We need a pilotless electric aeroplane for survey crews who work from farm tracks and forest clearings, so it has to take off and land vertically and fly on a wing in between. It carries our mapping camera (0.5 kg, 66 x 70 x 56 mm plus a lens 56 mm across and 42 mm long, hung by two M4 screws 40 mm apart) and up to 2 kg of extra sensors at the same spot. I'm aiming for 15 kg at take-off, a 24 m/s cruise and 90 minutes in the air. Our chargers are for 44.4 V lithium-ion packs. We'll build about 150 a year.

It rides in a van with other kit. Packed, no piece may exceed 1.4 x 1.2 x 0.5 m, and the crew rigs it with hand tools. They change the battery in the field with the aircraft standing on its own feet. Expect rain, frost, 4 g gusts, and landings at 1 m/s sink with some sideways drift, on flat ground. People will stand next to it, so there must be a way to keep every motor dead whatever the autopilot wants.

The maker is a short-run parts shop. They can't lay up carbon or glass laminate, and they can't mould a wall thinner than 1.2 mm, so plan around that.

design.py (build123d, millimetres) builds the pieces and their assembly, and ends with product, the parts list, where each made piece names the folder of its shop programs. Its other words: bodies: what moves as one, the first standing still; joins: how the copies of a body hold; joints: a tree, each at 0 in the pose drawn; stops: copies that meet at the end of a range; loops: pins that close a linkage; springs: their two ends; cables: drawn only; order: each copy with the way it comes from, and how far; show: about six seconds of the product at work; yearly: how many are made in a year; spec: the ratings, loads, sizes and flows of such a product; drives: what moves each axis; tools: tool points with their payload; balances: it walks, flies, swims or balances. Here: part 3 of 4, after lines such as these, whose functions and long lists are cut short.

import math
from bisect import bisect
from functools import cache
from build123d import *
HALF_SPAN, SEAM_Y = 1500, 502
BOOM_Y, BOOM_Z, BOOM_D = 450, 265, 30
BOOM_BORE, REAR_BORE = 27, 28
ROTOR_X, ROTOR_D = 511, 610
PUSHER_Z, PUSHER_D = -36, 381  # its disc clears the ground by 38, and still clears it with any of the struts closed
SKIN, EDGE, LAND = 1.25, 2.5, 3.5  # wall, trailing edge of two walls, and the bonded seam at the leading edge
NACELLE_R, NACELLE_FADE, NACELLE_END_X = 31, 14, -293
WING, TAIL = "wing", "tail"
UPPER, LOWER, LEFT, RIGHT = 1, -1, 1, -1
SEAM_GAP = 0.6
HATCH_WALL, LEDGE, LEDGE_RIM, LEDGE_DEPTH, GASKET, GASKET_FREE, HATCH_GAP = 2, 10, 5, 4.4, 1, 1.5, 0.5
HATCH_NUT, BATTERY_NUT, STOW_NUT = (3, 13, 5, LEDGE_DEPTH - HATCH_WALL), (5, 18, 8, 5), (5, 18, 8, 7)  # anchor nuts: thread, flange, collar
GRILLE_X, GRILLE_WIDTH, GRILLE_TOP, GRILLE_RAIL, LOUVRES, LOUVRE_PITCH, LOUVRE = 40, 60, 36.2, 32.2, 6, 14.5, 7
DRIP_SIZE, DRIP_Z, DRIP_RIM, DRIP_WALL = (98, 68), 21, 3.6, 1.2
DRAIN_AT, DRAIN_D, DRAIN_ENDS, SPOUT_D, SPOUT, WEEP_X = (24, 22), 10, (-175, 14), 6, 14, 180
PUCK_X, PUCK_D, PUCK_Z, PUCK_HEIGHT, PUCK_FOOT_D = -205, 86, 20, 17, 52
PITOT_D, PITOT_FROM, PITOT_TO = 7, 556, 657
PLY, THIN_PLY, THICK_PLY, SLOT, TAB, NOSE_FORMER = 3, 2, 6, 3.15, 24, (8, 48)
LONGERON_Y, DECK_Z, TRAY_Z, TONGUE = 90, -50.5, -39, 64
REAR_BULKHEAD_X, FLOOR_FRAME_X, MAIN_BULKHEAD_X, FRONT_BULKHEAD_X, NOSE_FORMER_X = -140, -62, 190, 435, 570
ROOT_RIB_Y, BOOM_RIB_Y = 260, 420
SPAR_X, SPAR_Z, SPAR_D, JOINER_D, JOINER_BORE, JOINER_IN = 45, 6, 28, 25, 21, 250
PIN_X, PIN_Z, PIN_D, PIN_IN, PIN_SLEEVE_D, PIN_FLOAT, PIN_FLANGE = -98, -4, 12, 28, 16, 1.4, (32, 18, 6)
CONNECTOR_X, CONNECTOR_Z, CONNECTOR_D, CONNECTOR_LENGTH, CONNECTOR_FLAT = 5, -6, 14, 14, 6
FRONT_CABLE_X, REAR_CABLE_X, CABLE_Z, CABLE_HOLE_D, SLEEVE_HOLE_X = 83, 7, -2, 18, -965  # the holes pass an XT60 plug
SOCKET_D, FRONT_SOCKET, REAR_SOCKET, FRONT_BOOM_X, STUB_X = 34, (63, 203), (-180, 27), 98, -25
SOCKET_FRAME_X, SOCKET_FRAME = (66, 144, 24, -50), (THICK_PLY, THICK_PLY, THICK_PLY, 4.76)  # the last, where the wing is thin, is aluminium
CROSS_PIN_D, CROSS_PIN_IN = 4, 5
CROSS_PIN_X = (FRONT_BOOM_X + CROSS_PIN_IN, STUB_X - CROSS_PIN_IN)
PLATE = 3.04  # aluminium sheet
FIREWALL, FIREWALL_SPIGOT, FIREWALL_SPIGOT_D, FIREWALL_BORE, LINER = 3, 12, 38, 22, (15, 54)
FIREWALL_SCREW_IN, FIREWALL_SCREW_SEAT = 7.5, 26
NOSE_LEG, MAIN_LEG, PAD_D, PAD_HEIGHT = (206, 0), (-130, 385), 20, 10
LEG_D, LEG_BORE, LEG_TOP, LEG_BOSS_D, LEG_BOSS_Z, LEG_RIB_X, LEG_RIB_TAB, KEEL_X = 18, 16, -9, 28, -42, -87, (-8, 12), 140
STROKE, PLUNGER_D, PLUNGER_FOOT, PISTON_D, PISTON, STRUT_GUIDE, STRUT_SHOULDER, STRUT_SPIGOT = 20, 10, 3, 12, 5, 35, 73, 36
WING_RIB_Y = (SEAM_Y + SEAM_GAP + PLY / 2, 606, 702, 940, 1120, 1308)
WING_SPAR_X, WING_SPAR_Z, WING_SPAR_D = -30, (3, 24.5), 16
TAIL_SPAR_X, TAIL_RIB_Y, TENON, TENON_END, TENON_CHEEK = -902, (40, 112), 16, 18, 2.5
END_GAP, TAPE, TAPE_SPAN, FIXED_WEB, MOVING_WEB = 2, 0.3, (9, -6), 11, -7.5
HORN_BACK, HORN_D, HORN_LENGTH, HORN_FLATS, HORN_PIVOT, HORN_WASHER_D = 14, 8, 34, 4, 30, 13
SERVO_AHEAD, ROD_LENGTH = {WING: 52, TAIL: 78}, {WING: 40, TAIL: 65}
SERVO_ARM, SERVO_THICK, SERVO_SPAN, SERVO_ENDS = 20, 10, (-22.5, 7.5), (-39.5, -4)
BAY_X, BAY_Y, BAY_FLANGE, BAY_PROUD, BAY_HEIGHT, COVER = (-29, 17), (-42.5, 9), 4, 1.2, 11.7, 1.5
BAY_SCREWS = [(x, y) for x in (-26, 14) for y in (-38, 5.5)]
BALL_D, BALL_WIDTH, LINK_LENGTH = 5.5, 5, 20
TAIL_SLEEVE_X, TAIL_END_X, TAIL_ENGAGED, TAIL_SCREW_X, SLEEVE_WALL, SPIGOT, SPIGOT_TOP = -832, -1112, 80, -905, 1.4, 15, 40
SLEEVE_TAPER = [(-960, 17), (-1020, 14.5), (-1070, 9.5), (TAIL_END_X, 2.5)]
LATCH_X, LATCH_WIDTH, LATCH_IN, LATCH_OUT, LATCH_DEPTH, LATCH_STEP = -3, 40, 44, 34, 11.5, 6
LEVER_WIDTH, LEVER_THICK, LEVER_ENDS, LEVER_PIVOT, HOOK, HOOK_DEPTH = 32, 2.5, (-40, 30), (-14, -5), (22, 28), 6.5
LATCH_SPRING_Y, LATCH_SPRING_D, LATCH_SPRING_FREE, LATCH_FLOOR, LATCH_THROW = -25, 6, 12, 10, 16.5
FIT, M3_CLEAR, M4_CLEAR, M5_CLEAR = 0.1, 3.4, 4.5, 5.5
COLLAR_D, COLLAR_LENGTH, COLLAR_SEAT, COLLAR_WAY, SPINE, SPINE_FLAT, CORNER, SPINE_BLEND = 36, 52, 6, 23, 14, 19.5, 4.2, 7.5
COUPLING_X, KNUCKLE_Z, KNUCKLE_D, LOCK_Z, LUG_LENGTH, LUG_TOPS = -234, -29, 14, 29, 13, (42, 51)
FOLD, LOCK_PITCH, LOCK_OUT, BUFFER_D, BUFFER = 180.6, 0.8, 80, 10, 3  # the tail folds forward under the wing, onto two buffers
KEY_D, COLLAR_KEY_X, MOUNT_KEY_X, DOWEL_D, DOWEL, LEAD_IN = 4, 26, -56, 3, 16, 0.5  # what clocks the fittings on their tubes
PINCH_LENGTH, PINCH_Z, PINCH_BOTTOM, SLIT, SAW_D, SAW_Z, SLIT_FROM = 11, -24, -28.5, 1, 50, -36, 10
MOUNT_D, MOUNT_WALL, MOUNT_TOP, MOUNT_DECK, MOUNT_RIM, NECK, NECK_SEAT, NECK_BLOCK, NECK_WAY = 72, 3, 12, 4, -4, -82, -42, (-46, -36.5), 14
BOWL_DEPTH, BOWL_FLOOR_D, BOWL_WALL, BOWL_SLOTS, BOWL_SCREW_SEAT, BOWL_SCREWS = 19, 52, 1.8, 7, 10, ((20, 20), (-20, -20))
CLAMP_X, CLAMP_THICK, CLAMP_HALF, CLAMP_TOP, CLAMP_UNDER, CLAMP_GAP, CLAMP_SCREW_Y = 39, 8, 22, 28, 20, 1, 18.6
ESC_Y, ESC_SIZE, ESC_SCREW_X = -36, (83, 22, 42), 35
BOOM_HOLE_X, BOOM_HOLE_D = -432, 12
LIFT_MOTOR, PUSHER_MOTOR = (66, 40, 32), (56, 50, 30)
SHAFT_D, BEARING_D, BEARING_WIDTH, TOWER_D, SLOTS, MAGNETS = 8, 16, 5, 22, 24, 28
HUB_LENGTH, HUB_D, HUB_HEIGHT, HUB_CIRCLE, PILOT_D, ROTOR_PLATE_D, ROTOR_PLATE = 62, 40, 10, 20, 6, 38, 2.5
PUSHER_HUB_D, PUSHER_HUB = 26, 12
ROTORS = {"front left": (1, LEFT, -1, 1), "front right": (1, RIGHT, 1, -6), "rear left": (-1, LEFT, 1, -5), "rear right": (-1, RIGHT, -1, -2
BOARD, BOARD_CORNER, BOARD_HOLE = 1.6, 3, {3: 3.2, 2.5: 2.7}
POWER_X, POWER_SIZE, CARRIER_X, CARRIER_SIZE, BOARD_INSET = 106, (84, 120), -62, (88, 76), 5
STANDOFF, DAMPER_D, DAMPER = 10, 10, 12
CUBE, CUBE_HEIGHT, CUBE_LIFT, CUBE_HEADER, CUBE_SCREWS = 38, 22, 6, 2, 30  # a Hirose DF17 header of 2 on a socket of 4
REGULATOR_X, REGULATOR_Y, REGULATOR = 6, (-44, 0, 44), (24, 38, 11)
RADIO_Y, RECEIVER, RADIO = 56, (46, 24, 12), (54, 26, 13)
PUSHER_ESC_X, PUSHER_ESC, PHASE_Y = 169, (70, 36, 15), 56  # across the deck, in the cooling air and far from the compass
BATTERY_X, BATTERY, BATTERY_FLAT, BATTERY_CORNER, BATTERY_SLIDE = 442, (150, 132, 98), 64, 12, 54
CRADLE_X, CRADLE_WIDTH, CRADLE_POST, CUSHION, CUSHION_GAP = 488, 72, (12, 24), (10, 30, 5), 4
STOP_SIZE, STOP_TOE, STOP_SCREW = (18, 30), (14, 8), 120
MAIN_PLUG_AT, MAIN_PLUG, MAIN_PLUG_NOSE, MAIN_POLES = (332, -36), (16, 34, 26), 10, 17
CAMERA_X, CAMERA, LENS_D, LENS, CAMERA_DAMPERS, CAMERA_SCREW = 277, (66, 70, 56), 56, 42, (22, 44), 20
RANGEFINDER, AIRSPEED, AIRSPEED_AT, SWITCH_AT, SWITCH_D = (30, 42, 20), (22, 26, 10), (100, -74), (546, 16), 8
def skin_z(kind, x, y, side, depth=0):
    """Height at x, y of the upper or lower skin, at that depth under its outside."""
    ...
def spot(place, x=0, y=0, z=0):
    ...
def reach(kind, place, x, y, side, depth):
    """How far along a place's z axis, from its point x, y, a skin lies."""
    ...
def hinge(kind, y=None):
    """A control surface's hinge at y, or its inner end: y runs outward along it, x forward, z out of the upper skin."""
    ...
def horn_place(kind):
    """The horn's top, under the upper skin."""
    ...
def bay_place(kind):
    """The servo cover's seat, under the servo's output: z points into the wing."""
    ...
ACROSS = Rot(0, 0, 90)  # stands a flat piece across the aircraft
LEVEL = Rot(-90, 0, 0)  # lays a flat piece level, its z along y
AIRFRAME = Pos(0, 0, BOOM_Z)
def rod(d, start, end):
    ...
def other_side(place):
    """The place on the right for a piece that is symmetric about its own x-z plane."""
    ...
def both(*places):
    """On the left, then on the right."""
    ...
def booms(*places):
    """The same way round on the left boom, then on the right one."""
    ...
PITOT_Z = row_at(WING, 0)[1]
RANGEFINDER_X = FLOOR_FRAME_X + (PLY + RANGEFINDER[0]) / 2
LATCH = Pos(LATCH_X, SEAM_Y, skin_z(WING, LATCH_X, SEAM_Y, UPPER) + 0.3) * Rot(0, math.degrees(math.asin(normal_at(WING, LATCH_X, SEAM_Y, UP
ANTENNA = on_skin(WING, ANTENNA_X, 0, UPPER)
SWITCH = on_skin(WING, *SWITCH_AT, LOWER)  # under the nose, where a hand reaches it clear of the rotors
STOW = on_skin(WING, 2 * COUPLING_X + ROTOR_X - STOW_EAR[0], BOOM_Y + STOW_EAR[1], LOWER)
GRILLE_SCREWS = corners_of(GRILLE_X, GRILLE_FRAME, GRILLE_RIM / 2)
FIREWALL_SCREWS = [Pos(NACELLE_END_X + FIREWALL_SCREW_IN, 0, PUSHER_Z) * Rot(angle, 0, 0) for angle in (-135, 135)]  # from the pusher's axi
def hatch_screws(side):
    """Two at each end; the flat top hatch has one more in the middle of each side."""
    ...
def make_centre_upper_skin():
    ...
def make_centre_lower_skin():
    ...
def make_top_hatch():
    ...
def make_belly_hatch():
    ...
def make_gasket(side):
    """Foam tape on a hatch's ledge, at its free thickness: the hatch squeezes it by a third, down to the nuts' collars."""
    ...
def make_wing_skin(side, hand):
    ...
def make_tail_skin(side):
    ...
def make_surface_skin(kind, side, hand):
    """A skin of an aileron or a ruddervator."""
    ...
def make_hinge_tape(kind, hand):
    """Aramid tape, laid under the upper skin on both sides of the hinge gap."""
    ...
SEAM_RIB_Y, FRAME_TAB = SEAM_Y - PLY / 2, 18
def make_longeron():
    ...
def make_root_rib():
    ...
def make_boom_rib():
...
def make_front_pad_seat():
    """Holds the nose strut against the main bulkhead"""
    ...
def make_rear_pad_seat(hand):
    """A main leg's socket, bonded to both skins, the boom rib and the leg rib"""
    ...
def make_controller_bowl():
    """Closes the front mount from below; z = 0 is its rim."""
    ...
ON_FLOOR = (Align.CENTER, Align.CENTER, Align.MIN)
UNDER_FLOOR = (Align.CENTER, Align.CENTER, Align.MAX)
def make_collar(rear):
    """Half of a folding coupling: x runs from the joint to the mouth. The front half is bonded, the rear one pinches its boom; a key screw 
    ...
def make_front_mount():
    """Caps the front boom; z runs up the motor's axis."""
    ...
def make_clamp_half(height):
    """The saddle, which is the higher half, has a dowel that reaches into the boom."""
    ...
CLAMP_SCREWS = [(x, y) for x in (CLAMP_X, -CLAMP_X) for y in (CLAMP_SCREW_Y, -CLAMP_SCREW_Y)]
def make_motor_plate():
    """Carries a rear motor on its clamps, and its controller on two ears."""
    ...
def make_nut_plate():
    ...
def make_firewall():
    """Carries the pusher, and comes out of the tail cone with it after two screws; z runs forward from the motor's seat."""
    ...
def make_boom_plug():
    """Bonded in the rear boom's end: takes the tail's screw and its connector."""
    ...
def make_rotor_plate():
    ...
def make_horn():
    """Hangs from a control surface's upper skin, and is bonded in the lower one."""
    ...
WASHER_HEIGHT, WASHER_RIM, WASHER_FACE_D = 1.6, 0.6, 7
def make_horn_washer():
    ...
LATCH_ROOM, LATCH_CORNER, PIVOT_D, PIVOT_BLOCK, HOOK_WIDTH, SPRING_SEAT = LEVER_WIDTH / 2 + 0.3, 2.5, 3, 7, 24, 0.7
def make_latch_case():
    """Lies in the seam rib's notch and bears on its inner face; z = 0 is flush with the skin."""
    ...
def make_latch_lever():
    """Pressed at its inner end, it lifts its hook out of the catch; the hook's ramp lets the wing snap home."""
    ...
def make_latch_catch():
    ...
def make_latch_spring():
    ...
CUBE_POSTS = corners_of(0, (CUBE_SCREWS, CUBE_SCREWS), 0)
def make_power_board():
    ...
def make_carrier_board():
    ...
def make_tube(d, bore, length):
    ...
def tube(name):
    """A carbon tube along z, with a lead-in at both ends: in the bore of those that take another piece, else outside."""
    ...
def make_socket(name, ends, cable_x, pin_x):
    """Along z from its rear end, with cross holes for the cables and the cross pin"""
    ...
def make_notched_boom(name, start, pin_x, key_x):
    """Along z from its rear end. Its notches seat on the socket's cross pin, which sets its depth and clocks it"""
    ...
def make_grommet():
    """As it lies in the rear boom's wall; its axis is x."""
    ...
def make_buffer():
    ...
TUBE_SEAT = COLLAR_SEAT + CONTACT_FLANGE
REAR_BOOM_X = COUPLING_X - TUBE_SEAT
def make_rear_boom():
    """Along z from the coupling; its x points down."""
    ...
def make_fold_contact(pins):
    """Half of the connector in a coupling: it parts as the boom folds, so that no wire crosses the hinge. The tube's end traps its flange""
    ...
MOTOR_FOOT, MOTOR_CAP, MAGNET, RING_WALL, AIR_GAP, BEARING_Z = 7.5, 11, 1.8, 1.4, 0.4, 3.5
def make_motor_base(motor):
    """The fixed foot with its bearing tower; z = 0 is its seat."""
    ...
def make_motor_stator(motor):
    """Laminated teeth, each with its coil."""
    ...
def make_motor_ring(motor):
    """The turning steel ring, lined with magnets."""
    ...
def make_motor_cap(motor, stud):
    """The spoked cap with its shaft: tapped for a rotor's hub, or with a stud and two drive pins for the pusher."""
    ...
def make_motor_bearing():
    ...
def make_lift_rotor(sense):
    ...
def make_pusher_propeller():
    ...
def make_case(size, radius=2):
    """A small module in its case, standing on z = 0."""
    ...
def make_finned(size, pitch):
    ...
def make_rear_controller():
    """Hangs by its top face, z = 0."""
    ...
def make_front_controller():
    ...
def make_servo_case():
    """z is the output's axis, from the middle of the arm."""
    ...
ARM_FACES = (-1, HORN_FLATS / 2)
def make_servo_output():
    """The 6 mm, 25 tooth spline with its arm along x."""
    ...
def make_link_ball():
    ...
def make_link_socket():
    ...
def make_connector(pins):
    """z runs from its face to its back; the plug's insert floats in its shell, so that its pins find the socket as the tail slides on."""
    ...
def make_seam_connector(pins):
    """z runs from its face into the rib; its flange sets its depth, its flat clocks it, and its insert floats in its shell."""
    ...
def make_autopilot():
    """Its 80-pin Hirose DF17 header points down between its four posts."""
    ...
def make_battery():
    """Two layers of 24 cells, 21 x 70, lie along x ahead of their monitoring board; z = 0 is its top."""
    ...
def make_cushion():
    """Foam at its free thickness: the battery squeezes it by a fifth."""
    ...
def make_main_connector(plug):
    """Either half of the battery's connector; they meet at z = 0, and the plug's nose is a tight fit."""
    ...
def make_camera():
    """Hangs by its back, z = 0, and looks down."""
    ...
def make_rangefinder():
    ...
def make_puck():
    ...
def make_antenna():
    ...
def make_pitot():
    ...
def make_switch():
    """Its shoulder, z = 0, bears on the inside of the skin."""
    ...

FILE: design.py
@cache
def make_pad():
    """Its top is z = 0; the screw's head lies in its hollow."""
    with BuildPart() as pad:
        Cone(PAD_D / 2 - 1.5, PAD_D / 2, PAD_HEIGHT, align=UNDER_FLOOR)
        Hole(2.1)
        add(rod(9, (0, 0, -PAD_HEIGHT), (0, 0, -4)), mode=Mode.SUBTRACT)
    return pad.part


STRUT_MOUTH = PLUNGER_FOOT + STROKE


@cache
def make_strut_barrel():
    with BuildPart() as barrel:
        add([rod(LEG_D, (0, 0, STRUT_MOUTH), (0, 0, STRUT_SHOULDER)), rod(LEG_BORE, (0, 0, STRUT_SHOULDER), (0, 0, STRUT_SHOULDER + STRUT_SPIGOT))])
        chamfer(barrel.edges().group_by(Axis.Z)[-1], LEAD_IN)
        seat = STRUT_MOUTH + STRUT_GUIDE
        add([rod(PLUNGER_D + FIT, (0, 0, 0), (0, 0, seat)), rod(PISTON_D + FIT, (0, 0, seat), (0, 0, seat + PISTON + STROKE + 12))], mode=Mode.SUBTRACT)
    return barrel.part


@cache
def make_strut_plunger():
    with BuildPart() as plunger:
        Cylinder(PAD_D / 2, PLUNGER_FOOT, align=ON_FLOOR)
        Cylinder(PLUNGER_D / 2, STRUT_MOUTH + STRUT_GUIDE, align=ON_FLOOR)
        with Locations((0, 0, STRUT_MOUTH + STRUT_GUIDE)):
            Cylinder(PISTON_D / 2, PISTON, align=ON_FLOOR)
        Hole(2, 9)
    return plunger.part


@cache
def make_spacer():
    return make_nut(3, 5.5, STANDOFF)


@cache
def make_damper():
    with BuildPart() as damper:
        Cylinder(DAMPER_D / 2, DAMPER, align=ON_FLOOR)
        add([rod(3, (0, 0, z), (0, 0, z + 5.5)) for z in (0, DAMPER - 5.5)], mode=Mode.SUBTRACT)
    return damper.part


# ---- Bought: fasteners

HEADS = {("cap", 2.5): (4.5, 2.5), ("cap", 3): (5.5, 3), ("cap", 4): (7, 4), ("cap", 5): (8.5, 5), ("button", 3): (5.7, 1.65), ("button", 4): (7.6, 2.2), ("pan", 2.2): (4.2, 1.8)}


@cache
def make_screw(head, d, length):
    across, height = HEADS[head, d]
    with BuildPart() as screw:
        if head == "button":
            with BuildSketch(Plane.XZ):
                Polygon((0, 0), (across / 2, 0), (across / 2, height * 0.2), (across * 0.4, height * 0.65), (across * 0.24, height), (0, height), align=None)
            revolve(axis=Axis.Z)
        else:
            Cylinder(across / 2, height, align=ON_FLOOR)
            chamfer(screw.edges().group_by(Axis.Z)[-1], d / 10)
        Cylinder(d / 2, length, align=UNDER_FLOOR)
        with BuildSketch(Plane.XY.offset(height)):
            RegularPolygon(d * (0.41 if head == "cap" else 0.32), 6, major_radius=False)
        extrude(amount=-height * 0.55, mode=Mode.SUBTRACT)
    return screw.part


@cache
def make_thumb_screw(d, length):
    """With a flat knurled head, as in DIN 653."""
    with BuildPart() as screw:
        with BuildSketch():
            Circle(2 * d)
            with PolarLocations(2 * d, 18):
                Circle(d / 8, mode=Mode.SUBTRACT)
        extrude(amount=0.8 * d)
        Cylinder(d / 2, length, align=UNDER_FLOOR)
    return screw.part


@cache
def make_key_screw():
    with BuildPart() as screw:
        Cylinder(KEY_D / 2, 6, align=UNDER_FLOOR)
        chamfer(screw.edges().group_by(Axis.Z)[0], 0.45)
        with BuildSketch():
            RegularPolygon(1, 6, major_radius=False)
        extrude(amount=-2.3, mode=Mode.SUBTRACT)
    return screw.part


@cache
def make_nut(d, flats, height, collar=0):
    with BuildPart() as nut:
        with BuildSketch():
            RegularPolygon(flats / 2, 6, major_radius=False)
        extrude(amount=height)
        if collar:
            Cylinder(flats * 0.46, height + collar, align=ON_FLOOR)
        Hole(d / 2)
    return nut.part


@cache
def make_pin(d, length, align=ON_FLOOR):
    with BuildPart() as pin:
        Cylinder(d / 2, length, align=align)
        chamfer(pin.edges().filter_by(GeomType.CIRCLE), d / 10)
    return pin.part


@cache
def make_anchor_nut(d, flange, collar, length):
    """Its collar passes the wall that it is bonded to; at a hatch it passes the gasket too, so that the hatch is screwed down on metal."""
    with BuildPart() as nut:
        Cylinder(flange / 2, 0.8, align=ON_FLOOR)
        Cylinder(collar / 2 + 0.5, 4, align=ON_FLOOR)
        Cylinder(collar / 2, length, align=UNDER_FLOOR)
        Hole(d / 2)
    return nut.part


# ---- Places

ALONG_X, ALONG_Y, OVER = Rot(0, 90, 0), Rot(-90, 0, 0), Rot(180, 0, 0)
KINDS = (WING, TAIL)


def at(*places):
    return [AIRFRAME * p for p in places]


def across(x):
    return Pos(x, 0, 0) * ACROSS


def around(places, *offsets):
    return [p * offset for p in places for offset in offsets]


def posts(points, z, turn=Pos()):
    return [AIRFRAME * Pos(x, y, z) * turn for x, y in points]


def controls(places):
    """At the left and the right aileron, then at the left and the right ruddervator."""
    return [p for kind in KINDS for p in both(*places(kind))]


def servo_place(kind):
    return bay_place(kind) * Pos(0, 0, SERVO_THICK / 2) * ALONG_Y


def link_ends(kind):
    """The balls on the servo's arm and on the horn; each x points to the other."""
    beside = (HORN_FLATS + BALL_WIDTH) / 2
    ends = spot(servo_place(kind), 0, SERVO_ARM, beside), spot(horn_place(kind), 0, beside, -HORN_PIVOT)
    return [Plane(a, x_dir=b - a, z_dir=Plane(hinge(kind)).y_dir).location for a, b in (ends, ends[::-1])]


def rod_place(kind):
    arm, horn = link_ends(kind)
    return arm * Pos(((horn.position - arm.position).length + ROD_LENGTH[kind]) / 2, 0, 0) * ALONG_X


def inside(place, side, depth, radius):
    """Where a flat face of that radius comes to lie against a skin from within."""
    return place * Pos(0, 0, min(reach(WING, place, x, y, side, depth) for x, y in bolt_circle(2 * radius, start=0)))


def washer_place(kind):
    return horn_place(kind) * Pos(0, 0, SKIN + 0.03)


MOTOR_PLATE_TOP = CLAMP_TOP + PLATE
MOTOR_SEATS = [AIRFRAME * Pos(end * ROTOR_X, side * BOOM_Y, MOUNT_TOP if end > 0 else MOTOR_PLATE_TOP) for end, side, *_ in ROTORS.values()]
BELLS = [seat * Rot(0, 0, parked) for seat, (*_, parked) in zip(MOTOR_SEATS, ROTORS.values())]
HUBS = around(BELLS, Pos(0, 0, LIFT_MOTOR[1]))
PUSHER_SEAT = AIRFRAME * Plane((NACELLE_END_X - FIREWALL, 0, PUSHER_Z), x_dir=(0, 1, 0), z_dir=(-1, 0, 0)).location
PUSHER_STUD, PUSHER_NUT_SEAT, M8_WASHER = 26, PUSHER_SEAT * Pos(0, 0, PUSHER_MOTOR[1] + PUSHER_HUB), 1.6
FRONT_MOUNTS, REAR_MOUNTS = booms(Pos(ROTOR_X, 0, 0)), booms(Pos(-ROTOR_X, 0, 0))
COUPLINGS = booms(Pos(COUPLING_X, 0, 0))
REAR_COLLARS = around(COUPLINGS, Rot(0, 0, 180))
LATCHES = [AIRFRAME * LATCH, AIRFRAME * other_side(LATCH) * Rot(0, 0, 180)]
WING_SPAR_RUN = Vector(0, WING_RIB_Y[4] - WING_RIB_Y[0], WING_SPAR_Z[1] - WING_SPAR_Z[0])
WING_SPAR = Plane((WING_SPAR_X, WING_RIB_Y[0], WING_SPAR_Z[0]), x_dir=(1, 0, 0), z_dir=WING_SPAR_RUN).location * Pos(0, 0, -1)
CAMERA_PLATE_TOP, CARRIER_Z, POWER_Z = TRAY_UNDER - DAMPER, DECK_TOP + DAMPER, DECK_TOP + STANDOFF
RANGEFINDER_Z = skin_z(WING, FLOOR_FRAME_X, RANGEFINDER[1] / 2, LOWER, SKIN) + 3
PADS = at(Pos(*NOSE_LEG, PAD_TOP)) + both(Pos(*MAIN_LEG, PAD_TOP))
CUSHIONS = both(Pos(BATTERY_FRONT + CUSHION_GAP, (CRADLE_WIDTH - CRADLE_POST[1]) / 2, TRAY_UNDER - BATTERY[2] / 2) * Rot(0, -90, 90)) + at(Pos(BATTERY_BACK + STOP_TOE[0] - CUSHION[0] / 2 - 1, 0, BATTERY_UNDER - CUSHION_GAP))
HATCH_SCREWS = at(*hatch_screws(UPPER), *hatch_screws(LOWER))


def bearing_places(motor):
    return Pos(0, 0, BEARING_Z), Pos(0, 0, motor[1] - MOTOR_CAP + 1 - BEARING_WIDTH)


def circle_places(d, z, start=45, turn=Pos()):
    return [Pos(x, y, z) * turn for x, y in bolt_circle(d, start=start)]


def pinch_place(x):
    return Pos(x, -SPINE / 2, PINCH_Z) * Rot(90, 0, 0)

# Roll-wrapped carbon tubes, which come cut, chamfered and drilled: outside, bore, length
TUBES = {
    "Spar sleeve": (SPAR_D, JOINER_D + FIT, 2 * (SEAM_Y + SEAM_GAP)),  # the outer wings stop on its ends
    "Leg tube": (LEG_D, LEG_BORE + FIT, LEG_TOP - PAD_TOP - STRUT_SHOULDER),
    "Drain tube": (DRAIN_D, DRAIN_D - 2, DRAIN_ENDS[1] - DRAIN_ENDS[0]),
    "Drain spout": (SPOUT_D, SPOUT_D - 1, SPOUT),
    "Front socket": (SOCKET_D, BOOM_D + FIT, FRONT_SOCKET[1] - FRONT_SOCKET[0]),
    "Rear socket": (SOCKET_D, BOOM_D + FIT, REAR_SOCKET[1] - REAR_SOCKET[0]),
    "Front boom": (BOOM_D, BOOM_BORE, ROTOR_X + NECK_SEAT - FRONT_BOOM_X),
    "Boom stub": (BOOM_D, BOOM_BORE, STUB_X - COUPLING_X - TUBE_SEAT),
    "Rear boom": (BOOM_D, REAR_BORE, REAR_BOOM_X - BOOM_END_X),
    "Wing joiner": (JOINER_D, JOINER_BORE, JOINER_IN + WING_RIB_Y[2] + 6 - SEAM_Y),
    "Wing pin": (PIN_D, PIN_D - 2, PIN_IN + WING_RIB_Y[1] + 6 - SEAM_Y),
    "Wing spar": (WING_SPAR_D, WING_SPAR_D - 2, round(WING_SPAR_RUN.length) + 7),
}
OUTER_TUBES = ("Spar sleeve", "Leg tube", "Drain tube", "Front socket", "Rear socket")
CROSS_PIN = math.floor(SEAM_Y - BOOM_RIB_Y + PLY / 2)


if __name__ == "__main__":
    assembly = Compound(children=[
        AIRFRAME * make_centre_lower_skin(),  # Centre lower skin-1
        AIRFRAME * make_centre_upper_skin(),  # Centre upper skin-1
        AIRFRAME * make_top_hatch(),  # Top hatch-1
        AIRFRAME * make_belly_hatch(),  # Belly hatch-1
        AIRFRAME * make_gasket(UPPER),  # Top gasket-1
        AIRFRAME * make_gasket(LOWER),  # Belly gasket-1
        *[p * make_screw("button", 3, 8) for p in at(*hatch_screws(UPPER))],  # Hatch screw
        *[p * make_thumb_screw(3, 8) for p in at(*hatch_screws(LOWER))],  # Belly screw
        *[AIRFRAME * inside(p, side, LEDGE_DEPTH, HATCH_NUT[1] / 2) * OVER * make_anchor_nut(*HATCH_NUT) for side in (UPPER, LOWER) for p in hatch_screws(side)],  # Hatch nut
        *[p * make_anchor_nut(*STOW_NUT) for p in both(inside(STOW, LOWER, SKIN, STOW_NUT[1] / 2) * OVER)],  # Stow nut
        AIRFRAME * make_grille(),  # Grille-1
        *[p * make_screw("pan", 2.2, 9.5) for p in posts(GRILLE_SCREWS, GRILLE_RAIL)],  # Grille screw
        AIRFRAME * make_drip_tray(),  # Drip tray-1
        AIRFRAME * Pos(*DRAIN_AT, DRIP_Z + DRIP_WALL - SPOUT) * tube("Drain spout"),  # Drain spout-1
        AIRFRAME * Pos(*DRAIN_AT, DRAIN_ENDS[0]) * tube("Drain tube"),  # Drain tube-1
        AIRFRAME * make_puck_foot(),  # Puck foot-1
        AIRFRAME * Pos(PUCK_X, 0, PUCK_Z) * make_puck(),  # Satellite antenna-1
        AIRFRAME * ANTENNA * make_antenna(),  # Stub antenna-1
        AIRFRAME * inside(ANTENNA, UPPER, SKIN, 4) * OVER * make_nut(4, 7, 3.2),  # Antenna nut-1
        AIRFRAME * Pos(PITOT_FROM, 0, PITOT_Z) * ALONG_X * make_pitot(),  # Pitot-1
        AIRFRAME * inside(SWITCH, LOWER, SKIN, 5.5) * make_switch(),  # Arming switch-1
        AIRFRAME * SWITCH * make_nut(SWITCH_D, 13, 4),  # Switch nut-1
        AIRFRAME * make_front_pad_seat(),  # Front pad seat-1
        AIRFRAME * make_rear_pad_seat(LEFT),  # Rear left pad seat-1
        AIRFRAME * make_rear_pad_seat(RIGHT),  # Rear right pad seat-1
        *[p * Pos(0, 0, STRUT_SHOULDER) * tube("Leg tube") for p in PADS[1:]],  # Leg tube
        *[p * make_strut_barrel() for p in PADS],  # Strut barrel
        *[p * make_strut_plunger() for p in PADS],  # Strut plunger
        *[p * make_pad() for p in PADS],  # Landing pad
        *[p * Pos(0, 0, -4) * OVER * make_screw("button", 4, 10) for p in PADS],  # Pad screw
        *[p * make_longeron() for p in both(Pos(0, LONGERON_Y, 0))],  # Longeron
        AIRFRAME * across(REAR_BULKHEAD_X) * make_rear_bulkhead(),  # Rear bulkhead-1
        AIRFRAME * across(FLOOR_FRAME_X) * make_floor_frame(),  # Floor frame-1
        *[p * make_leg_rib() for p in both(across(LEG_RIB_X))],  # Leg rib
        AIRFRAME * make_keel(),  # Keel-1
        AIRFRAME * across(MAIN_BULKHEAD_X) * make_main_bulkhead(),  # Main bulkhead-1
        AIRFRAME * across(FRONT_BULKHEAD_X) * make_front_bulkhead(),  # Front bulkhead-1
        AIRFRAME * make_nose_former(),  # Nose former-1
        AIRFRAME * make_cone_liner(),  # Cone liner-1
        PUSHER_SEAT * OVER * make_firewall(),  # Firewall-1
        *[p * Pos(0, 0, FIREWALL_SCREW_SEAT) * make_screw("cap", 3, 14) for p in at(*FIREWALL_SCREWS)],  # Firewall screw
        AIRFRAME * Pos(0, 0, DECK_Z) * LEVEL * make_avionics_deck(),  # Avionics deck-1
        AIRFRAME * Pos(0, 0, TRAY_Z) * LEVEL * make_battery_tray(),  # Battery tray-1
        *[p * make_root_rib() for p in both(Pos(0, ROOT_RIB_Y, 0))],  # Root rib
        *[p * make_boom_rib() for p in both(Pos(0, BOOM_RIB_Y, 0))],  # Boom rib
        *[p * make_seam_rib() for p in both(Pos(0, SEAM_RIB_Y, 0))],  # Seam rib
        *[p * make_socket_frame(0) for p in both(across(SOCKET_FRAME_X[0]))],  # Socket frame A
        *[p * make_socket_frame(1) for p in both(across(SOCKET_FRAME_X[1]))],  # Socket frame B
        *[p * make_socket_frame(2) for p in both(across(SOCKET_FRAME_X[2]))],  # Socket frame C
        *[p * make_socket_frame(3) for p in both(across(SOCKET_FRAME_X[3]))],  # Socket frame D
        AIRFRAME * Pos(SPAR_X, -SEAM_Y - SEAM_GAP, SPAR_Z) * ALONG_Y * tube("Spar sleeve"),  # Spar sleeve-1
        *[p * make_pin_sleeve() for p in both(Pos(PIN_X, SEAM_Y - PLY, PIN_Z) * ALONG_Y)],  # Pin sleeve
        *[p * make_socket("Front socket", FRONT_SOCKET, FRONT_CABLE_X, CROSS_PIN_X[0]) for p in booms(Pos(FRONT_SOCKET[0], 0, 0) * ALONG_X)],  # Front socket
        *[p * make_socket("Rear socket", REAR_SOCKET, REAR_CABLE_X, CROSS_PIN_X[1]) for p in booms(Pos(REAR_SOCKET[0], 0, 0) * ALONG_X)],  # Rear socket
        *[p * make_pin(CROSS_PIN_D, CROSS_PIN) for p in both(*(Pos(x, SEAM_Y - CROSS_PIN, 0) * ALONG_Y for x in CROSS_PIN_X))],  # Cross pin
        *[p * make_seam_connector(False) for p in both(Pos(CONNECTOR_X, SEAM_Y, CONNECTOR_Z) * ALONG_Y * OVER)],  # Seam socket
        *[p * make_latch_case() for p in LATCHES],  # Latch case
        *[p * make_latch_lever() for p in LATCHES],  # Latch lever
        *[p * Pos(-LATCH_WIDTH / 2, *LEVER_PIVOT) * ALONG_X * make_pin(PIVOT_D, LATCH_WIDTH) for p in LATCHES],  # Latch pin
        *[p * Pos(0, LATCH_SPRING_Y, -LATCH_FLOOR - SPRING_SEAT) * make_latch_spring() for p in LATCHES],  # Latch spring
        *[p * make_latch_catch() for p in LATCHES],  # Latch catch
        *[p * make_notched_boom("Front boom", FRONT_BOOM_X, CROSS_PIN_X[0], ROTOR_X + MOUNT_KEY_X) for p in booms(Pos(FRONT_BOOM_X, 0, 0) * ALONG_X)],  # Front boom
        *[p * Pos(TUBE_SEAT, 0, 0) * ALONG_X * make_notched_boom("Boom stub", COUPLING_X + TUBE_SEAT, CROSS_PIN_X[1], COUPLING_X + COLLAR_KEY_X) for p in COUPLINGS],  # Boom stub
        *[p * Pos(TUBE_SEAT, 0, 0) * ALONG_X * make_rear_boom() for p in REAR_COLLARS],  # Rear boom
        *[p * make_grommet() for p in booms(Pos(BOOM_HOLE_X, 0, 0) * ALONG_X)],  # Grommet
        *[p * make_collar(False) for p in COUPLINGS],  # Front collar
        *[p * make_collar(True) for p in REAR_COLLARS],  # Rear collar
        *[p * make_fold_contact(False) for p in COUPLINGS],  # Fold socket
        *[p * make_fold_contact(True) for p in REAR_COLLARS],  # Fold plug
        *[p * Pos(x, 0, SPINE_FLAT) * make_key_screw() for places, x in ((FRONT_MOUNTS, MOUNT_KEY_X), (COUPLINGS, COLLAR_KEY_X), (REAR_COLLARS, COLLAR_KEY_X)) for p in places],  # Key screw
        *[p * Pos(0, SPINE / 2, KNUCKLE_Z) * ALONG_Y * make_screw("cap", 4, 20) for p in COUPLINGS],  # Hinge bolt
        *[p * Pos(0, SPINE / 2, KNUCKLE_Z) * ALONG_Y * make_nut(4, 7, 3.2, 1.8) for p in REAR_COLLARS],  # Hinge nut
        *[p * Pos(LUG_LENGTH, 0, LOCK_Z) * ALONG_X * make_screw("cap", 5, 25) for p in REAR_COLLARS],  # Lock screw
        *[p * pinch_place(COLLAR_LENGTH - PINCH_LENGTH / 2) * make_screw("cap", 3, 14) for p in REAR_COLLARS],  # Collar screw
        *[p * make_boom_plug() for p in booms(Pos(BOOM_END_X, 0, 0) * ALONG_X)],  # Boom plug
        *[p * make_connector(False) for p in booms(Pos(BOOM_END_X, 0, 0) * ALONG_X)],  # Boom socket
        *[p * make_front_mount() for p in FRONT_MOUNTS],  # Front mount
        *[p * pinch_place(NECK + PINCH_LENGTH / 2) * make_screw("cap", 3, 14) for p in FRONT_MOUNTS],  # Mount screw
        *[p * Pos(NECK + PINCH_LENGTH / 2, 0, PINCH_BOTTOM) * make_buffer() for p in FRONT_MOUNTS],  # Fold buffer
        *[p * Pos(0, 0, MOUNT_RIM) * make_controller_bowl() for p in FRONT_MOUNTS],  # Controller bowl
        *[p * Pos(x, y, MOUNT_RIM - BOWL_SCREW_SEAT) * OVER * make_screw("cap", 3, 25) for p in FRONT_MOUNTS for x, y in BOWL_SCREWS],  # Bowl screw
        *[p * Pos(0, 0, MOUNT_RIM - BOWL_DEPTH + BOWL_WALL) * make_front_controller() for p in FRONT_MOUNTS],  # Front controller
        *[p * Pos(x, 0, 0) * make_clamp_half(CLAMP_TOP) for p in REAR_MOUNTS for x in (CLAMP_X, -CLAMP_X)],  # Clamp saddle
        *[p * Pos(x, 0, CLAMP_TOP - DOWEL - 0.5) * make_pin(DOWEL_D, DOWEL) for p in REAR_MOUNTS for x in (CLAMP_X, -CLAMP_X)],  # Saddle dowel
        *[p * Pos(x, 0, 0) * OVER * make_clamp_half(CLAMP_UNDER) for p in REAR_MOUNTS for x in (CLAMP_X, -CLAMP_X)],  # Clamp cap
        *[p * make_motor_plate() for p in both(Pos(-ROTOR_X, BOOM_Y, CLAMP_TOP + PLATE / 2) * LEVEL)],  # Motor plate
        *[p * make_nut_plate() for p in both(Pos(-ROTOR_X, BOOM_Y, -CLAMP_UNDER - PLATE / 2) * LEVEL)],  # Nut plate
        *[p * Pos(x, y, MOTOR_PLATE_TOP) * make_screw("cap", 3, 55) for p in REAR_MOUNTS for x, y in CLAMP_SCREWS],  # Clamp screw
        *[p * make_rear_controller() for p in both(Pos(-ROTOR_X, BOOM_Y + ESC_Y, CLAMP_TOP))],  # Rear controller
        *[p * make_screw("button", 3, 8) for p in both(*(Pos(x - ROTOR_X, BOOM_Y + ESC_Y, MOTOR_PLATE_TOP) for x in (ESC_SCREW_X, -ESC_SCREW_X)))],  # Controller screw
        *[p * make_motor_base(LIFT_MOTOR) for p in MOTOR_SEATS],  # Lift motor base
        *[p * make_motor_stator(LIFT_MOTOR) for p in MOTOR_SEATS],  # Lift motor stator
        *[p * make_motor_bearing() for p in around(MOTOR_SEATS, *bearing_places(LIFT_MOTOR))],  # Lift motor bearing
        *[p * make_motor_ring(LIFT_MOTOR) for p in BELLS],  # Lift motor ring
        *[p * make_motor_cap(LIFT_MOTOR, 0) for p in BELLS],  # Lift motor cap
        *[p * make_screw("cap", 4, 10) for p in around(MOTOR_SEATS[:2], *circle_places(LIFT_MOTOR[2], -MOUNT_DECK, 0, OVER))],  # Front motor screw
        *[p * make_screw("cap", 4, 8) for p in around(MOTOR_SEATS[2:], *circle_places(LIFT_MOTOR[2], -PLATE, 0, OVER))],  # Rear motor screw
        *[p * make_lift_rotor(-1) for p in (HUBS[0], HUBS[3])],  # Clockwise rotor
        *[p * make_lift_rotor(1) for p in (HUBS[1], HUBS[2])],  # Anticlockwise rotor
        *[p * Pos(0, 0, HUB_HEIGHT) * make_rotor_plate() for p in HUBS],  # Rotor plate
        *[p * make_screw("button", 3, 18) for p in around(HUBS, *circle_places(HUB_CIRCLE, HUB_HEIGHT + ROTOR_PLATE))],  # Rotor screw
        PUSHER_SEAT * make_motor_base(PUSHER_MOTOR),  # Pusher motor base-1
        PUSHER_SEAT * make_motor_stator(PUSHER_MOTOR),  # Pusher motor stator-1
        *[PUSHER_SEAT * p * make_motor_bearing() for p in bearing_places(PUSHER_MOTOR)],  # Pusher motor bearing
        PUSHER_SEAT * make_motor_ring(PUSHER_MOTOR),  # Pusher motor ring-1
        PUSHER_SEAT * make_motor_cap(PUSHER_MOTOR, PUSHER_STUD),  # Pusher motor cap-1
        *[PUSHER_SEAT * p * make_screw("cap", 4, 20) for p in circle_places(PUSHER_MOTOR[2], -FIREWALL - FIREWALL_SPIGOT, 0, OVER)],  # Pusher screw
        PUSHER_NUT_SEAT * OVER * make_pusher_propeller(),  # Pusher propeller-1
        PUSHER_NUT_SEAT * make_tube(16, 8.4, M8_WASHER),  # Pusher washer-1
        PUSHER_NUT_SEAT * Pos(0, 0, M8_WASHER) * make_nut(8, 13, 6.8, 2.4),  # Pusher nut-1
        AIRFRAME * Pos(PUSHER_ESC_X, 0, DECK_TOP) * ACROSS * make_finned(PUSHER_ESC, 4),  # Pusher controller-1
        AIRFRAME * make_wing_skin(UPPER, LEFT),  # Left wing upper skin-1
        AIRFRAME * make_wing_skin(LOWER, LEFT),  # Left wing lower skin-1
        AIRFRAME * make_wing_skin(UPPER, RIGHT),  # Right wing upper skin-1
        AIRFRAME * make_wing_skin(LOWER, RIGHT),  # Right wing lower skin-1
        *[p * make_wing_rib(0) for p in both(Pos(0, WING_RIB_Y[0], 0))],  # Wing rib A
        *[p * make_wing_rib(1) for p in both(Pos(0, WING_RIB_Y[1], 0))],  # Wing rib B
        *[p * make_wing_rib(2) for p in both(Pos(0, WING_RIB_Y[2], 0))],  # Wing rib C
        *[p * make_wing_rib(3) for p in both(Pos(0, WING_RIB_Y[3], 0))],  # Wing rib D
        *[p * make_wing_rib(4) for p in both(Pos(0, WING_RIB_Y[4], 0))],  # Wing rib E
        *[p * make_wing_rib(5) for p in both(Pos(0, WING_RIB_Y[5], 0))],  # Wing rib F
        *[p * make_web(WING, FIXED_WEB) for p in both(web_place(WING, FIXED_WEB))],  # Wing web
        *[p * tube("Wing joiner") for p in both(Pos(SPAR_X, SEAM_Y - JOINER_IN, SPAR_Z) * ALONG_Y)],  # Wing joiner
        *[p * tube("Wing pin") for p in both(Pos(PIN_X, SEAM_Y - PIN_IN, PIN_Z) * ALONG_Y)],  # Wing pin
        *[p * tube("Wing spar") for p in both(WING_SPAR)],  # Wing spar
        *[p * make_seam_connector(True) for p in both(Pos(CONNECTOR_X, SEAM_Y + SEAM_GAP, CONNECTOR_Z) * ALONG_Y)],  # Wing plug
        AIRFRAME * make_surface_skin(WING, UPPER, LEFT),  # Left aileron upper skin-1
        AIRFRAME * make_surface_skin(WING, LOWER, LEFT),  # Left aileron lower skin-1
        AIRFRAME * make_surface_skin(WING, UPPER, RIGHT),  # Right aileron upper skin-1
        AIRFRAME * make_surface_skin(WING, LOWER, RIGHT),  # Right aileron lower skin-1
        *[p * make_web(WING, MOVING_WEB) for p in both(web_place(WING, MOVING_WEB))],  # Aileron web
        AIRFRAME * make_hinge_tape(WING, LEFT),  # Left aileron tape-1
        AIRFRAME * make_hinge_tape(WING, RIGHT),  # Right aileron tape-1
        AIRFRAME * bay_place(WING) * make_servo_frame(WING, LEFT),  # Left aileron servo frame-1
        AIRFRAME * other_side(bay_place(WING)) * make_servo_frame(WING, RIGHT),  # Right aileron servo frame-1
        AIRFRAME * make_tail_skin(UPPER),  # Tail upper skin-1
        AIRFRAME * make_tail_skin(LOWER),  # Tail lower skin-1
        AIRFRAME * across(TAIL_SPAR_X) * make_tail_spar(),  # Tail spar-1
        *[p * make_tail_rib() for p in both(*(Pos(0, y, 0) for y in TAIL_RIB_Y))],  # Tail rib
        *[p * make_web(TAIL, FIXED_WEB) for p in both(web_place(TAIL, FIXED_WEB))],  # Tail web
        AIRFRAME * make_tail_sleeve(LEFT),  # Left tail sleeve-1
        AIRFRAME * make_tail_sleeve(RIGHT),  # Right tail sleeve-1
        *[p * make_connector(True) for p in booms(Pos(BOOM_END_X, 0, 0) * ALONG_X * OVER)],  # Tail plug
        *[p * make_screw("button", 4, 8) for p in booms(Pos(TAIL_SCREW_X, 0, -SLEEVE_TAPER[0][1]) * OVER)],  # Tail screw
        AIRFRAME * make_surface_skin(TAIL, UPPER, LEFT),  # Left ruddervator upper skin-1
        AIRFRAME * make_surface_skin(TAIL, LOWER, LEFT),  # Left ruddervator lower skin-1
        AIRFRAME * make_surface_skin(TAIL, UPPER, RIGHT),  # Right ruddervator upper skin-1
        AIRFRAME * make_surface_skin(TAIL, LOWER, RIGHT),  # Right ruddervator lower skin-1
        *[p * make_web(TAIL, MOVING_WEB) for p in both(web_place(TAIL, MOVING_WEB))],  # Ruddervator web
        AIRFRAME * make_hinge_tape(TAIL, LEFT),  # Left ruddervator tape-1
        AIRFRAME * make_hinge_tape(TAIL, RIGHT),  # Right ruddervator tape-1
        AIRFRAME * bay_place(TAIL) * make_servo_frame(TAIL, LEFT),  # Left ruddervator servo frame-1
        AIRFRAME * other_side(bay_place(TAIL)) * make_servo_frame(TAIL, RIGHT),  # Right ruddervator servo frame-1
        *[p * make_servo_case() for p in controls(lambda kind: [servo_place(kind)])],  # Servo
        *[p * make_servo_output() for p in controls(lambda kind: [servo_place(kind) * Rot(0, 0, 90)])],  # Servo arm
        *[p * make_servo_cover() for p in controls(lambda kind: [bay_place(kind) * Pos(0, 0, -COVER / 2) * LEVEL])],  # Servo cover
        *[p * make_screw("pan", 2.2, 6.5) for p in controls(lambda kind: [bay_place(kind) * Pos(x, y, -COVER) * OVER for x, y in BAY_SCREWS])],  # Cover screw
        *[p * make_horn() for p in controls(lambda kind: [horn_place(kind)])],  # Horn
        *[p * make_horn_washer() for p in controls(lambda kind: [washer_place(kind)])],  # Horn washer
        *[p * Pos(0, 0, WASHER_HEIGHT) * make_screw("button", 3, 8) for p in controls(lambda kind: [washer_place(kind)])],  # Horn screw
        *[p * make_link_ball() for p in controls(link_ends)],  # Link ball
        *[p * make_link_socket() for p in controls(link_ends)],  # Link socket
        *[p * Pos(LINK_LENGTH, 0, 0) * ALONG_X * make_nut(3, 5.5, 2.4) for p in controls(link_ends)],  # Link nut
        *[p * Pos(0, 0, BALL_WIDTH / 2) * make_screw("cap", 2.5, 8) for p in controls(link_ends)],  # Link screw
        *[p * make_pin(3, ROD_LENGTH[WING], UNDER_FLOOR) for p in both(rod_place(WING))],  # Aileron rod
        *[p * make_pin(3, ROD_LENGTH[TAIL], UNDER_FLOOR) for p in both(rod_place(TAIL))],  # Ruddervator rod
        *[p * make_spacer() for p in posts(POWER_POSTS, DECK_TOP)],  # Spacer
        *[p * make_damper() for p in posts(CARRIER_POSTS, DECK_TOP) + posts(CAMERA_POSTS, CAMERA_PLATE_TOP)],  # Damper
        *[p * make_screw("button", 3, 8) for p in posts(POWER_POSTS + CARRIER_POSTS, DECK_UNDER, OVER)],  # Deck screw
        *[p * make_screw("button", 3, 10) for p in posts(CAMERA_POSTS, TRAY_TOP)],  # Tray screw
        AIRFRAME * Pos(POWER_X, 0, POWER_Z) * make_power_board(),  # Power board-1
        AIRFRAME * Pos(CARRIER_X, 0, CARRIER_Z) * make_carrier_board(),  # Carrier board-1
        *[p * make_screw("button", 3, 6) for p in posts(POWER_POSTS, POWER_Z + BOARD) + posts(CARRIER_POSTS, CARRIER_Z + BOARD)],  # Board screw
        AIRFRAME * Pos(CARRIER_X, 0, CARRIER_Z + BOARD) * make_autopilot(),  # Autopilot-1
        *[Pos(CARRIER_X, 0, 0) * p * make_screw("cap", 2.5, 6) for p in posts(CUBE_POSTS, CARRIER_Z, OVER)],  # Autopilot screw
        AIRFRAME * Pos(REGULATOR_X, REGULATOR_Y[0], DECK_TOP) * make_finned(REGULATOR, 4),  # Avionics regulator-1
        AIRFRAME * Pos(REGULATOR_X, REGULATOR_Y[1], DECK_TOP) * make_finned(REGULATOR, 4),  # Servo regulator-1
        AIRFRAME * Pos(REGULATOR_X, REGULATOR_Y[2], DECK_TOP) * make_finned(REGULATOR, 4),  # Camera regulator-1
        AIRFRAME * Pos(CARRIER_X, RADIO_Y, DECK_TOP) * make_case(RECEIVER),  # Receiver-1
        AIRFRAME * Pos(CARRIER_X, -RADIO_Y, DECK_TOP) * make_case(RADIO),  # Telemetry radio-1
        AIRFRAME * Pos(RANGEFINDER_X, 0, RANGEFINDER_Z) * make_rangefinder(),  # Rangefinder-1
        AIRFRAME * Pos(*AIRSPEED_AT, DECK_TOP) * make_case(AIRSPEED),  # Airspeed sensor-1
        AIRFRAME * Pos(CAMERA_X, 0, CAMERA_PLATE_TOP - PLY / 2) * LEVEL * make_camera_plate(),  # Camera plate-1
        *[p * make_screw("button", 3, 8) for p in posts(CAMERA_POSTS, CAMERA_PLATE_TOP - PLY, OVER)],  # Plate screw
        AIRFRAME * Pos(CAMERA_X, 0, CAMERA_PLATE_TOP - PLY) * make_camera(),  # Camera-1
        *[p * make_screw("button", 4, 8) for p in both(Pos(CAMERA_X, CAMERA_SCREW, CAMERA_PLATE_TOP))],  # Camera screw
        AIRFRAME * Pos(BATTERY_X, 0, TRAY_UNDER) * make_battery(),  # Battery-1
        AIRFRAME * make_battery_cradle(),  # Battery cradle-1
        AIRFRAME * make_battery_stop(),  # Battery stop-1
        *[p * make_cushion() for p in CUSHIONS],  # Battery cushion

        AIRFRAME * Pos(STOP_X, 0, STOP_UNDER) * OVER * make_thumb_screw(5, STOP_SCREW),  # Battery screw-1
        AIRFRAME * Pos(STOP_X, 0, TRAY_TOP) * make_anchor_nut(*BATTERY_NUT),  # Battery nut-1
        AIRFRAME * Pos(*MAIN_PLUG_AT, TRAY_UNDER) * make_main_connector(False),  # Main socket-1
        AIRFRAME * Pos(*MAIN_PLUG_AT, TRAY_UNDER) * OVER * make_main_connector(True),  # Main plug-1
    ])

# ---- The product

SIDES = {1: ("left", LEFT), 2: ("right", RIGHT)}  # the copy's number on each side
SURFACES = {1: (WING, "left aileron", 1), 2: (WING, "right aileron", 2), 3: (TAIL, "left ruddervator", 1), 4: (TAIL, "right ruddervator", 2)}
UP, DOWN, FORE, AFT = (0, 0, 1), (0, 0, -1), (1, 0, 0), (-1, 0, 0)
WHITE, BLACK, ANODISED, BRIGHT = "white paint", "black plastic", "#181818 anodised aluminium", "aluminium"
ALUMINIUM = "aluminium 6061-T6"
CARBON_DENSITY = 1.55e-3


def made(material, finish, *names):
    return {name: {"folder": name.lower().replace(" ", "_"), "material": material, "finish": finish} for name in names}


def bought(what, grams, finish=BLACK, **more):
    return {"bought": what, "grams": grams, "finish": finish, **more}


def standard(what, *names, finish="blackened steel"):
    return {name: {"bought": what, "finish": finish} for name in names}


def tapped(d, points, z0, z1, male=False):
    return [{"male": male, "d": d, "pitch": {2.5: 0.45, 3: 0.5, 4: 0.7, 5: 0.8, 8: 1.25}[d], "from": [x, y, z0], "to": [x, y, z1]} for x, y in points]


def motor_pieces(name, what, motor, grams, finish, cap_threads):
    """An outrunner is sold as one unit: foot, stator, two bearings, magnet ring, and the cap with its shaft."""
    return {
        f"{name} base": bought(what, round(0.15 * grams), finish, threads=tapped(4, bolt_circle(motor[2], start=0), 0, MOTOR_FOOT - 0.5)),
        f"{name} stator": bought(what, round(0.48 * grams), "copper"),
        f"{name} bearing": bought(what, 4, "steel"),
        f"{name} ring": bought(what, round(0.21 * grams), ANODISED),
        f"{name} cap": bought(what, round(0.14 * grams), finish, threads=cap_threads),
    }


SERVO = "digital wing servo 10 mm, metal gears, 7.4 V 1.2 A, 1.2 N m, 0.1 s for 60 degrees"
BALL_LINK = "M3 ball link, 5.5 mm ball"
LIFT_CONTROLLER = "brushless speed controller 12S 60 A, 4 mm bullet plugs"
STRUT = f"sprung landing strut {LEG_D} mm, {STROKE} mm stroke, 120 N preload, 12 N/mm, oil damping adjustable up to 300 N at 1 m/s"
MAIN_CONNECTOR = "keyed anti-spark battery connector, 10 mm contacts, 180 A lasting, 300 A peak"
FOLD_CONNECTOR = "keyed spring-contact connector 23 mm, 2 poles of 60 A and 5 of 3 A"
SIGNAL_PLUG = "blind-mate signal connector 14 mm, 4 poles, 5 A, keyed"
pieces = {
    **made("bakelite", WHITE, "Centre lower skin", "Centre upper skin", "Top hatch", "Belly hatch", "Tail upper skin", "Tail lower skin"),
    **made("bakelite", WHITE, *(f"{hand} {part} {face} skin" for hand in ("Left", "Right") for part in ("wing", "aileron", "ruddervator") for face in ("upper", "lower"))),
    # Ribs, frames and trays are birch aircraft plywood, varnished; the bonded edges are masked, and sanded clean of char
    **made("plywood", "birch", "Longeron", "Rear bulkhead", "Main bulkhead", "Front bulkhead", "Avionics deck", "Battery tray", "Keel", "Camera plate"),
    **made("plywood", "birch", "Leg rib", "Root rib", "Boom rib", "Seam rib", *(f"Socket frame {c}" for c in "ABC"), *(f"Wing rib {c}" for c in "ABCDEF")),
    **made("plywood", "birch", "Wing web", "Aileron web", "Tail spar", "Tail rib", "Tail web", "Ruddervator web"),
    **made("ASA", WHITE, "Left tail sleeve", "Right tail sleeve", "Rear left pad seat", "Rear right pad seat"),
    **made("ASA", "white plastic", "Cone liner"),
    **made("ASA", BLACK, "Front pad seat", "Pin sleeve", "Drip tray", "Battery cradle", "Battery stop"),
    **made("ASA", BLACK, "Floor frame", "Grille", "Nose former", "Puck foot", "Controller bowl", *(f"{name.capitalize()} servo frame" for _, name, _ in SURFACES.values())),
    **made("ABS", BLACK, "Servo cover"),
    **made(ALUMINIUM, ANODISED, "Front collar", "Rear collar", "Front mount", "Clamp saddle", "Clamp cap", "Firewall", "Socket frame D", "Motor plate", "Nut plate", "Rotor plate", "Horn", "Latch lever"),
    **made(ALUMINIUM, BRIGHT, "Boom plug", "Horn washer", "Latch case", "Latch catch"),
    **made("stainless steel 304", "stainless steel", "Latch spring"),
    **made("FR4", "green", "Power board", "Carrier board"),
    **{
        name: bought(f"carbon tube {d:g} x {bore:g} x {length:g}", round(math.pi / 4 * (d * d - bore * bore) * length * CARBON_DENSITY, 1), WHITE if "socket" in name else BLACK, material="carbon fibre")
        for name, (d, bore, length) in TUBES.items()
    },
    **{f"{name.capitalize()} tape": bought("aramid hinge tape 15 x 0.3", 3 if kind == WING else 2, WHITE, material="fabric", flexible=True) for kind, name, _ in SURFACES.values()},
    **{name: bought("self-adhesive EPDM foam tape 8 x 1.5", 2, "black rubber", material="foam") for name in ("Top gasket", "Belly gasket")},
    **motor_pieces("Lift motor", "brushless outrunner motor 6212, 160 rpm/V, 44 V, 1500 W, 40 A", LIFT_MOTOR, 320, BRIGHT, tapped(3, bolt_circle(HUB_CIRCLE), LIFT_MOTOR[1], LIFT_MOTOR[1] - 7)),
    **motor_pieces("Pusher motor", "brushless outrunner motor 5020 with Hall sensor and drive pins, 230 rpm/V, 44 V, 1500 W, 45 A", PUSHER_MOTOR, 340, ANODISED, tapped(8, [(0, 0)], PUSHER_MOTOR[1] + PUSHER_HUB, PUSHER_MOTOR[1] + PUSHER_STUD, True)),
    "Clockwise rotor": bought("carbon propeller 24 x 7.2 inch, clockwise", 58, material="carbon fibre"),
    "Anticlockwise rotor": bought("carbon propeller 24 x 7.2 inch, anticlockwise", 58, material="carbon fibre"),
    "Pusher propeller": bought("carbon pusher propeller 15 x 10 inch, hub with two pin holes", 42, material="carbon fibre"),
    "Front controller": bought(f"round {LIFT_CONTROLLER}", 48, BRIGHT),
    "Rear controller": bought(f"cased {LIFT_CONTROLLER}", 110, "light grey paint", threads=tapped(3, [(ESC_SCREW_X, 0), (-ESC_SCREW_X, 0)], 0, -7)),
    "Pusher controller": bought(f"finned {LIFT_CONTROLLER}, with propeller parking", 68, BRIGHT),
    "Servo": bought(SERVO, 27),
    "Servo arm": bought(SERVO, 3, ANODISED, threads=tapped(2.5, [(SERVO_ARM, 0)], *ARM_FACES[::-1])),
    "Link ball": bought(BALL_LINK, 0.5, "steel"),
    "Link socket": bought(BALL_LINK, 0.6, threads=[{"male": False, "d": 3, "pitch": 0.5, "from": [LINK_LENGTH, 0, 0], "to": [9, 0, 0]}]),
    **{name: bought(f"{SIGNAL_PLUG}, {name.split()[1]}", 3) for name in ("Boom socket", "Tail plug")},
    **{name: bought(f"{SIGNAL_PLUG}, flanged {name.split()[1]} with floating insert", 4) for name in ("Seam socket", "Wing plug")},
    **{name: bought(f"{FOLD_CONNECTOR}, {name.split()[1]}", 12) for name in ("Fold socket", "Fold plug")},
    **{name: bought(f"{MAIN_CONNECTOR}, {name.split()[1]}", 32) for name in ("Main socket", "Main plug")},
    "Battery": bought("lithium-ion battery 44.4 V 20 Ah, 240 A, 12S4P of 60 A cells, with 250 A fuse, thermistor and a protection board that only warns in flight", 3700, "blue plastic"),
    "Battery cushion": bought("firm self-adhesive EPDM foam pad 30 x 10 x 5", 0.5, "black rubber", material="foam"),
    "Battery screw": bought(f"knurled thumb screw M5 x {STOP_SCREW}", 26, "stainless steel", threads=tapped(5, [(0, 0)], 20 - STOP_SCREW, -STOP_SCREW, True)),
    "Belly screw": bought("knurled thumb screw M3 x 8", 2.5, "stainless steel", threads=tapped(3, [(0, 0)], 0, -8, True)),
    "Strut barrel": bought(STRUT, 32, ANODISED),
    "Strut plunger": bought(STRUT, 14, ANODISED, threads=tapped(4, [(0, 0)], 0, 9)),
    "Cross pin": bought(f"carbon rod {CROSS_PIN_D} x {CROSS_PIN}", 1.6, material="carbon fibre"),
    "Autopilot": bought("autopilot cube with gyros, accelerometers and barometer, 80-pin DF17 header, 5 V 2.5 W", 35, "orange paint", threads=tapped(2.5, CUBE_POSTS, 0, CUBE_LIFT)),
    "Avionics regulator": bought("step-down regulator module 60 V to 5 V 5 A", 20, BRIGHT),
    "Servo regulator": bought("step-down regulator module 60 V to 7.4 V 8 A", 20, BRIGHT),
    "Camera regulator": bought("step-down regulator module 60 V to 12 V 3 A", 20, BRIGHT),
    "Receiver": bought("control receiver 2.4 GHz with a switched output that starts off and keeps its state when the signal is lost, 5 V 0.5 W", 14),
    "Telemetry radio": bought("telemetry radio 900 MHz, 5 V 4 W", 24),
    "Satellite antenna": bought("satellite receiver with compass, 5 V 1 W", 62, "dark grey plastic"),
    "Stub antenna": bought("stub antenna 900 MHz, M4 bush, with coaxial lead", 3, threads=tapped(4, [(0, 0)], 0, -9, True)),
    "Pitot": bought("pitot-static tube 7 mm", 9, WHITE, material=ALUMINIUM),
    "Airspeed sensor": bought("airspeed sensor, 5 V 0.05 W", 6),
    "Rangefinder": bought("laser rangefinder, 5 V 0.7 W", 22),
    "Camera": bought("mapping camera with lens, 12 V 8 W", 480, threads=tapped(4, [(0, CAMERA_SCREW), (0, -CAMERA_SCREW)], 0, -7)),
    "Landing pad": bought("rubber foot 20 x 10 with washer", 3, "black rubber", material="rubber"),
    "Grommet": bought("grommet for a 12 mm hole in a 1 mm wall", 0.3, "black rubber", material="rubber"),
    **standard(f"FOOT {BUFFER_D}x{BUFFER}", "Fold buffer", finish="black rubber"),
    "Damper": bought("rubber mount 10 x 12, M3 female both ends", 2, "black rubber", material="rubber", threads=tapped(3, [(0, 0)], 0, 5.5) + tapped(3, [(0, 0)], DAMPER, DAMPER - 5.5)),
    **{
        name: bought(f"bond-on anchor nut M{d} with a {length:g} mm collar", grams, "stainless steel", threads=tapped(d, [(0, 0)], -length, 4))
        for name, (d, _, _, length), grams in (("Hatch nut", HATCH_NUT, 1.5), ("Battery nut", BATTERY_NUT, 4), ("Stow nut", STOW_NUT, 4))
    },
    "Spacer": bought("hexagon spacer M3 x 10", 1, BRIGHT, material=ALUMINIUM, threads=tapped(3, [(0, 0)], 0, STANDOFF)),
    "Arming switch": bought("latching arming push button with lamp, M8 x 0.75 bush, 5 V 50 mA", 4, threads=[{"male": True, "d": SWITCH_D, "pitch": 0.75, "from": [0, 0, 0], "to": [0, 0, 6.5]}]),
    # Screws in metal threads go in with medium thread lock; hatch, battery, tail and lock screws, which come out often, have a nylon patch.
    **standard("ISO4035 M8x0.75", "Switch nut"),
    **standard("ISO4032 M4", "Antenna nut"),
    **standard("ISO4032 M3", "Link nut"),
    **standard("ISO7380 M3x8", "Hatch screw", finish=WHITE),
    **standard("ISO7380 M3x8", "Controller screw", "Horn screw", "Deck screw", "Plate screw"),
    **standard("ISO7380 M3x6", "Board screw"),
    **standard("ISO7380 M3x10", "Tray screw"),
    **standard("ISO7380 M3x18", "Rotor screw"),
    **standard("ISO7380 M4x8", "Tail screw", "Camera screw"),
    **standard("ISO7380 M4x10", "Pad screw"),
    **standard("ISO4762 M2.5x6", "Autopilot screw"),
    **standard("ISO4762 M2.5x8", "Link screw"),
    **standard("ISO4762 M3x14", "Collar screw", "Mount screw", "Firewall screw"),
    **standard("ISO4762 M3x25", "Bowl screw"),
    **standard("ISO4762 M3x55", "Clamp screw"),
    **standard("ISO4762 M4x8", "Rear motor screw"),
    **standard("ISO4762 M4x10", "Front motor screw"),
    **standard("ISO4762 M4x20", "Hinge bolt", "Pusher screw"),
    **standard("ISO4762 M5x25", "Lock screw"),
    **standard("TAPPING 2.2x6.5", "Cover screw"),
    **standard("ISO10511 M4", "Hinge nut"),
    **standard("ISO7040 M8", "Pusher nut", finish="zinc steel"),
    **standard("ISO7089 M8", "Pusher washer"),
    **standard("TAPPING 2.2x9.5", "Grille screw"),
    **standard("ISO4026 M4x6", "Key screw"),
    **standard(f"ISO2338 {DOWEL_D}x{DOWEL}", "Saddle dowel", finish="stainless steel"),
    **standard(f"ISO2338 {PIVOT_D}x{LATCH_WIDTH}", "Latch pin", finish="stainless steel"),
    **standard(f"ROD M3x{ROD_LENGTH[WING]}", "Aileron rod"),
    **standard(f"ROD M3x{ROD_LENGTH[TAIL]}", "Ruddervator rod"),
}


def each(name, k=1, count=1):
    """The k-th set of so many copies of a piece."""
    return [f"{name}-{(k - 1) * count + n + 1}" for n in range(count)]


def sets(k, *names):
    """The k-th copies of several pieces; (name, count) where a set has more than one."""
    return [copy for name in names for copy in (each(name[0], k, name[1]) if isinstance(name, tuple) else each(name, k))]


def xyz(vector):
    return [round(v, 4) for v in vector]


def way(place, *local):
    return Vector(spot(place, *local) - place.position).normalized()


def flip(vector, side):
    return Vector(vector.X, side * vector.Y, vector.Z)


def put(names, source=None, travel=60, **more):
    return {"put": [names] if isinstance(names, str) else names, **({"from": xyz(source), "travel": travel} if source else {}), **more}


def group(name, steps, source=None, travel=60, **more):
    return [{"group": name, "steps": steps}, put(f"@{name}", source, travel, **more)]


bodies, joins, joints, loops, drives, springs, stops = {"airframe": [], "tail": []}, [], [], [], [], [], []


def join(how, first, *others):
    joins.extend([first, other, how] for other in others)


def hinge_joint(name, on, moves, place, axis, **more):
    joints.append({"name": name, "type": "hinge", "on": on, "moves": moves, "at": xyz(place), "axis": xyz(axis), **more})


def motor_copies(name, k):
    return sets(k, f"{name} base", f"{name} stator", (f"{name} bearing", 2), f"{name} ring", f"{name} cap")


# The frame is bonded in a jig, then between the two skins, with its cables laid in it.
CENTRE_SKINS = sets(1, "Centre lower skin", "Centre upper skin")
CROSS_PIECES = sets(1, "Rear bulkhead", "Floor frame", "Main bulkhead", "Front bulkhead", "Avionics deck", "Battery tray")
for name in CROSS_PIECES + ["Spar sleeve-1"]:
    join("glue", name, *each("Longeron", 1, 2))
for skin in CENTRE_SKINS:
    join("glue", skin, *sets(1, "Rear bulkhead", "Main bulkhead", "Nose former", "Cone liner", "Battery cradle", *((name, 2) for name in ("Longeron", "Root rib", "Boom rib", "Seam rib", "Leg rib"))))
join("glue", "Floor frame-1", CENTRE_SKINS[0], "Rangefinder-1")
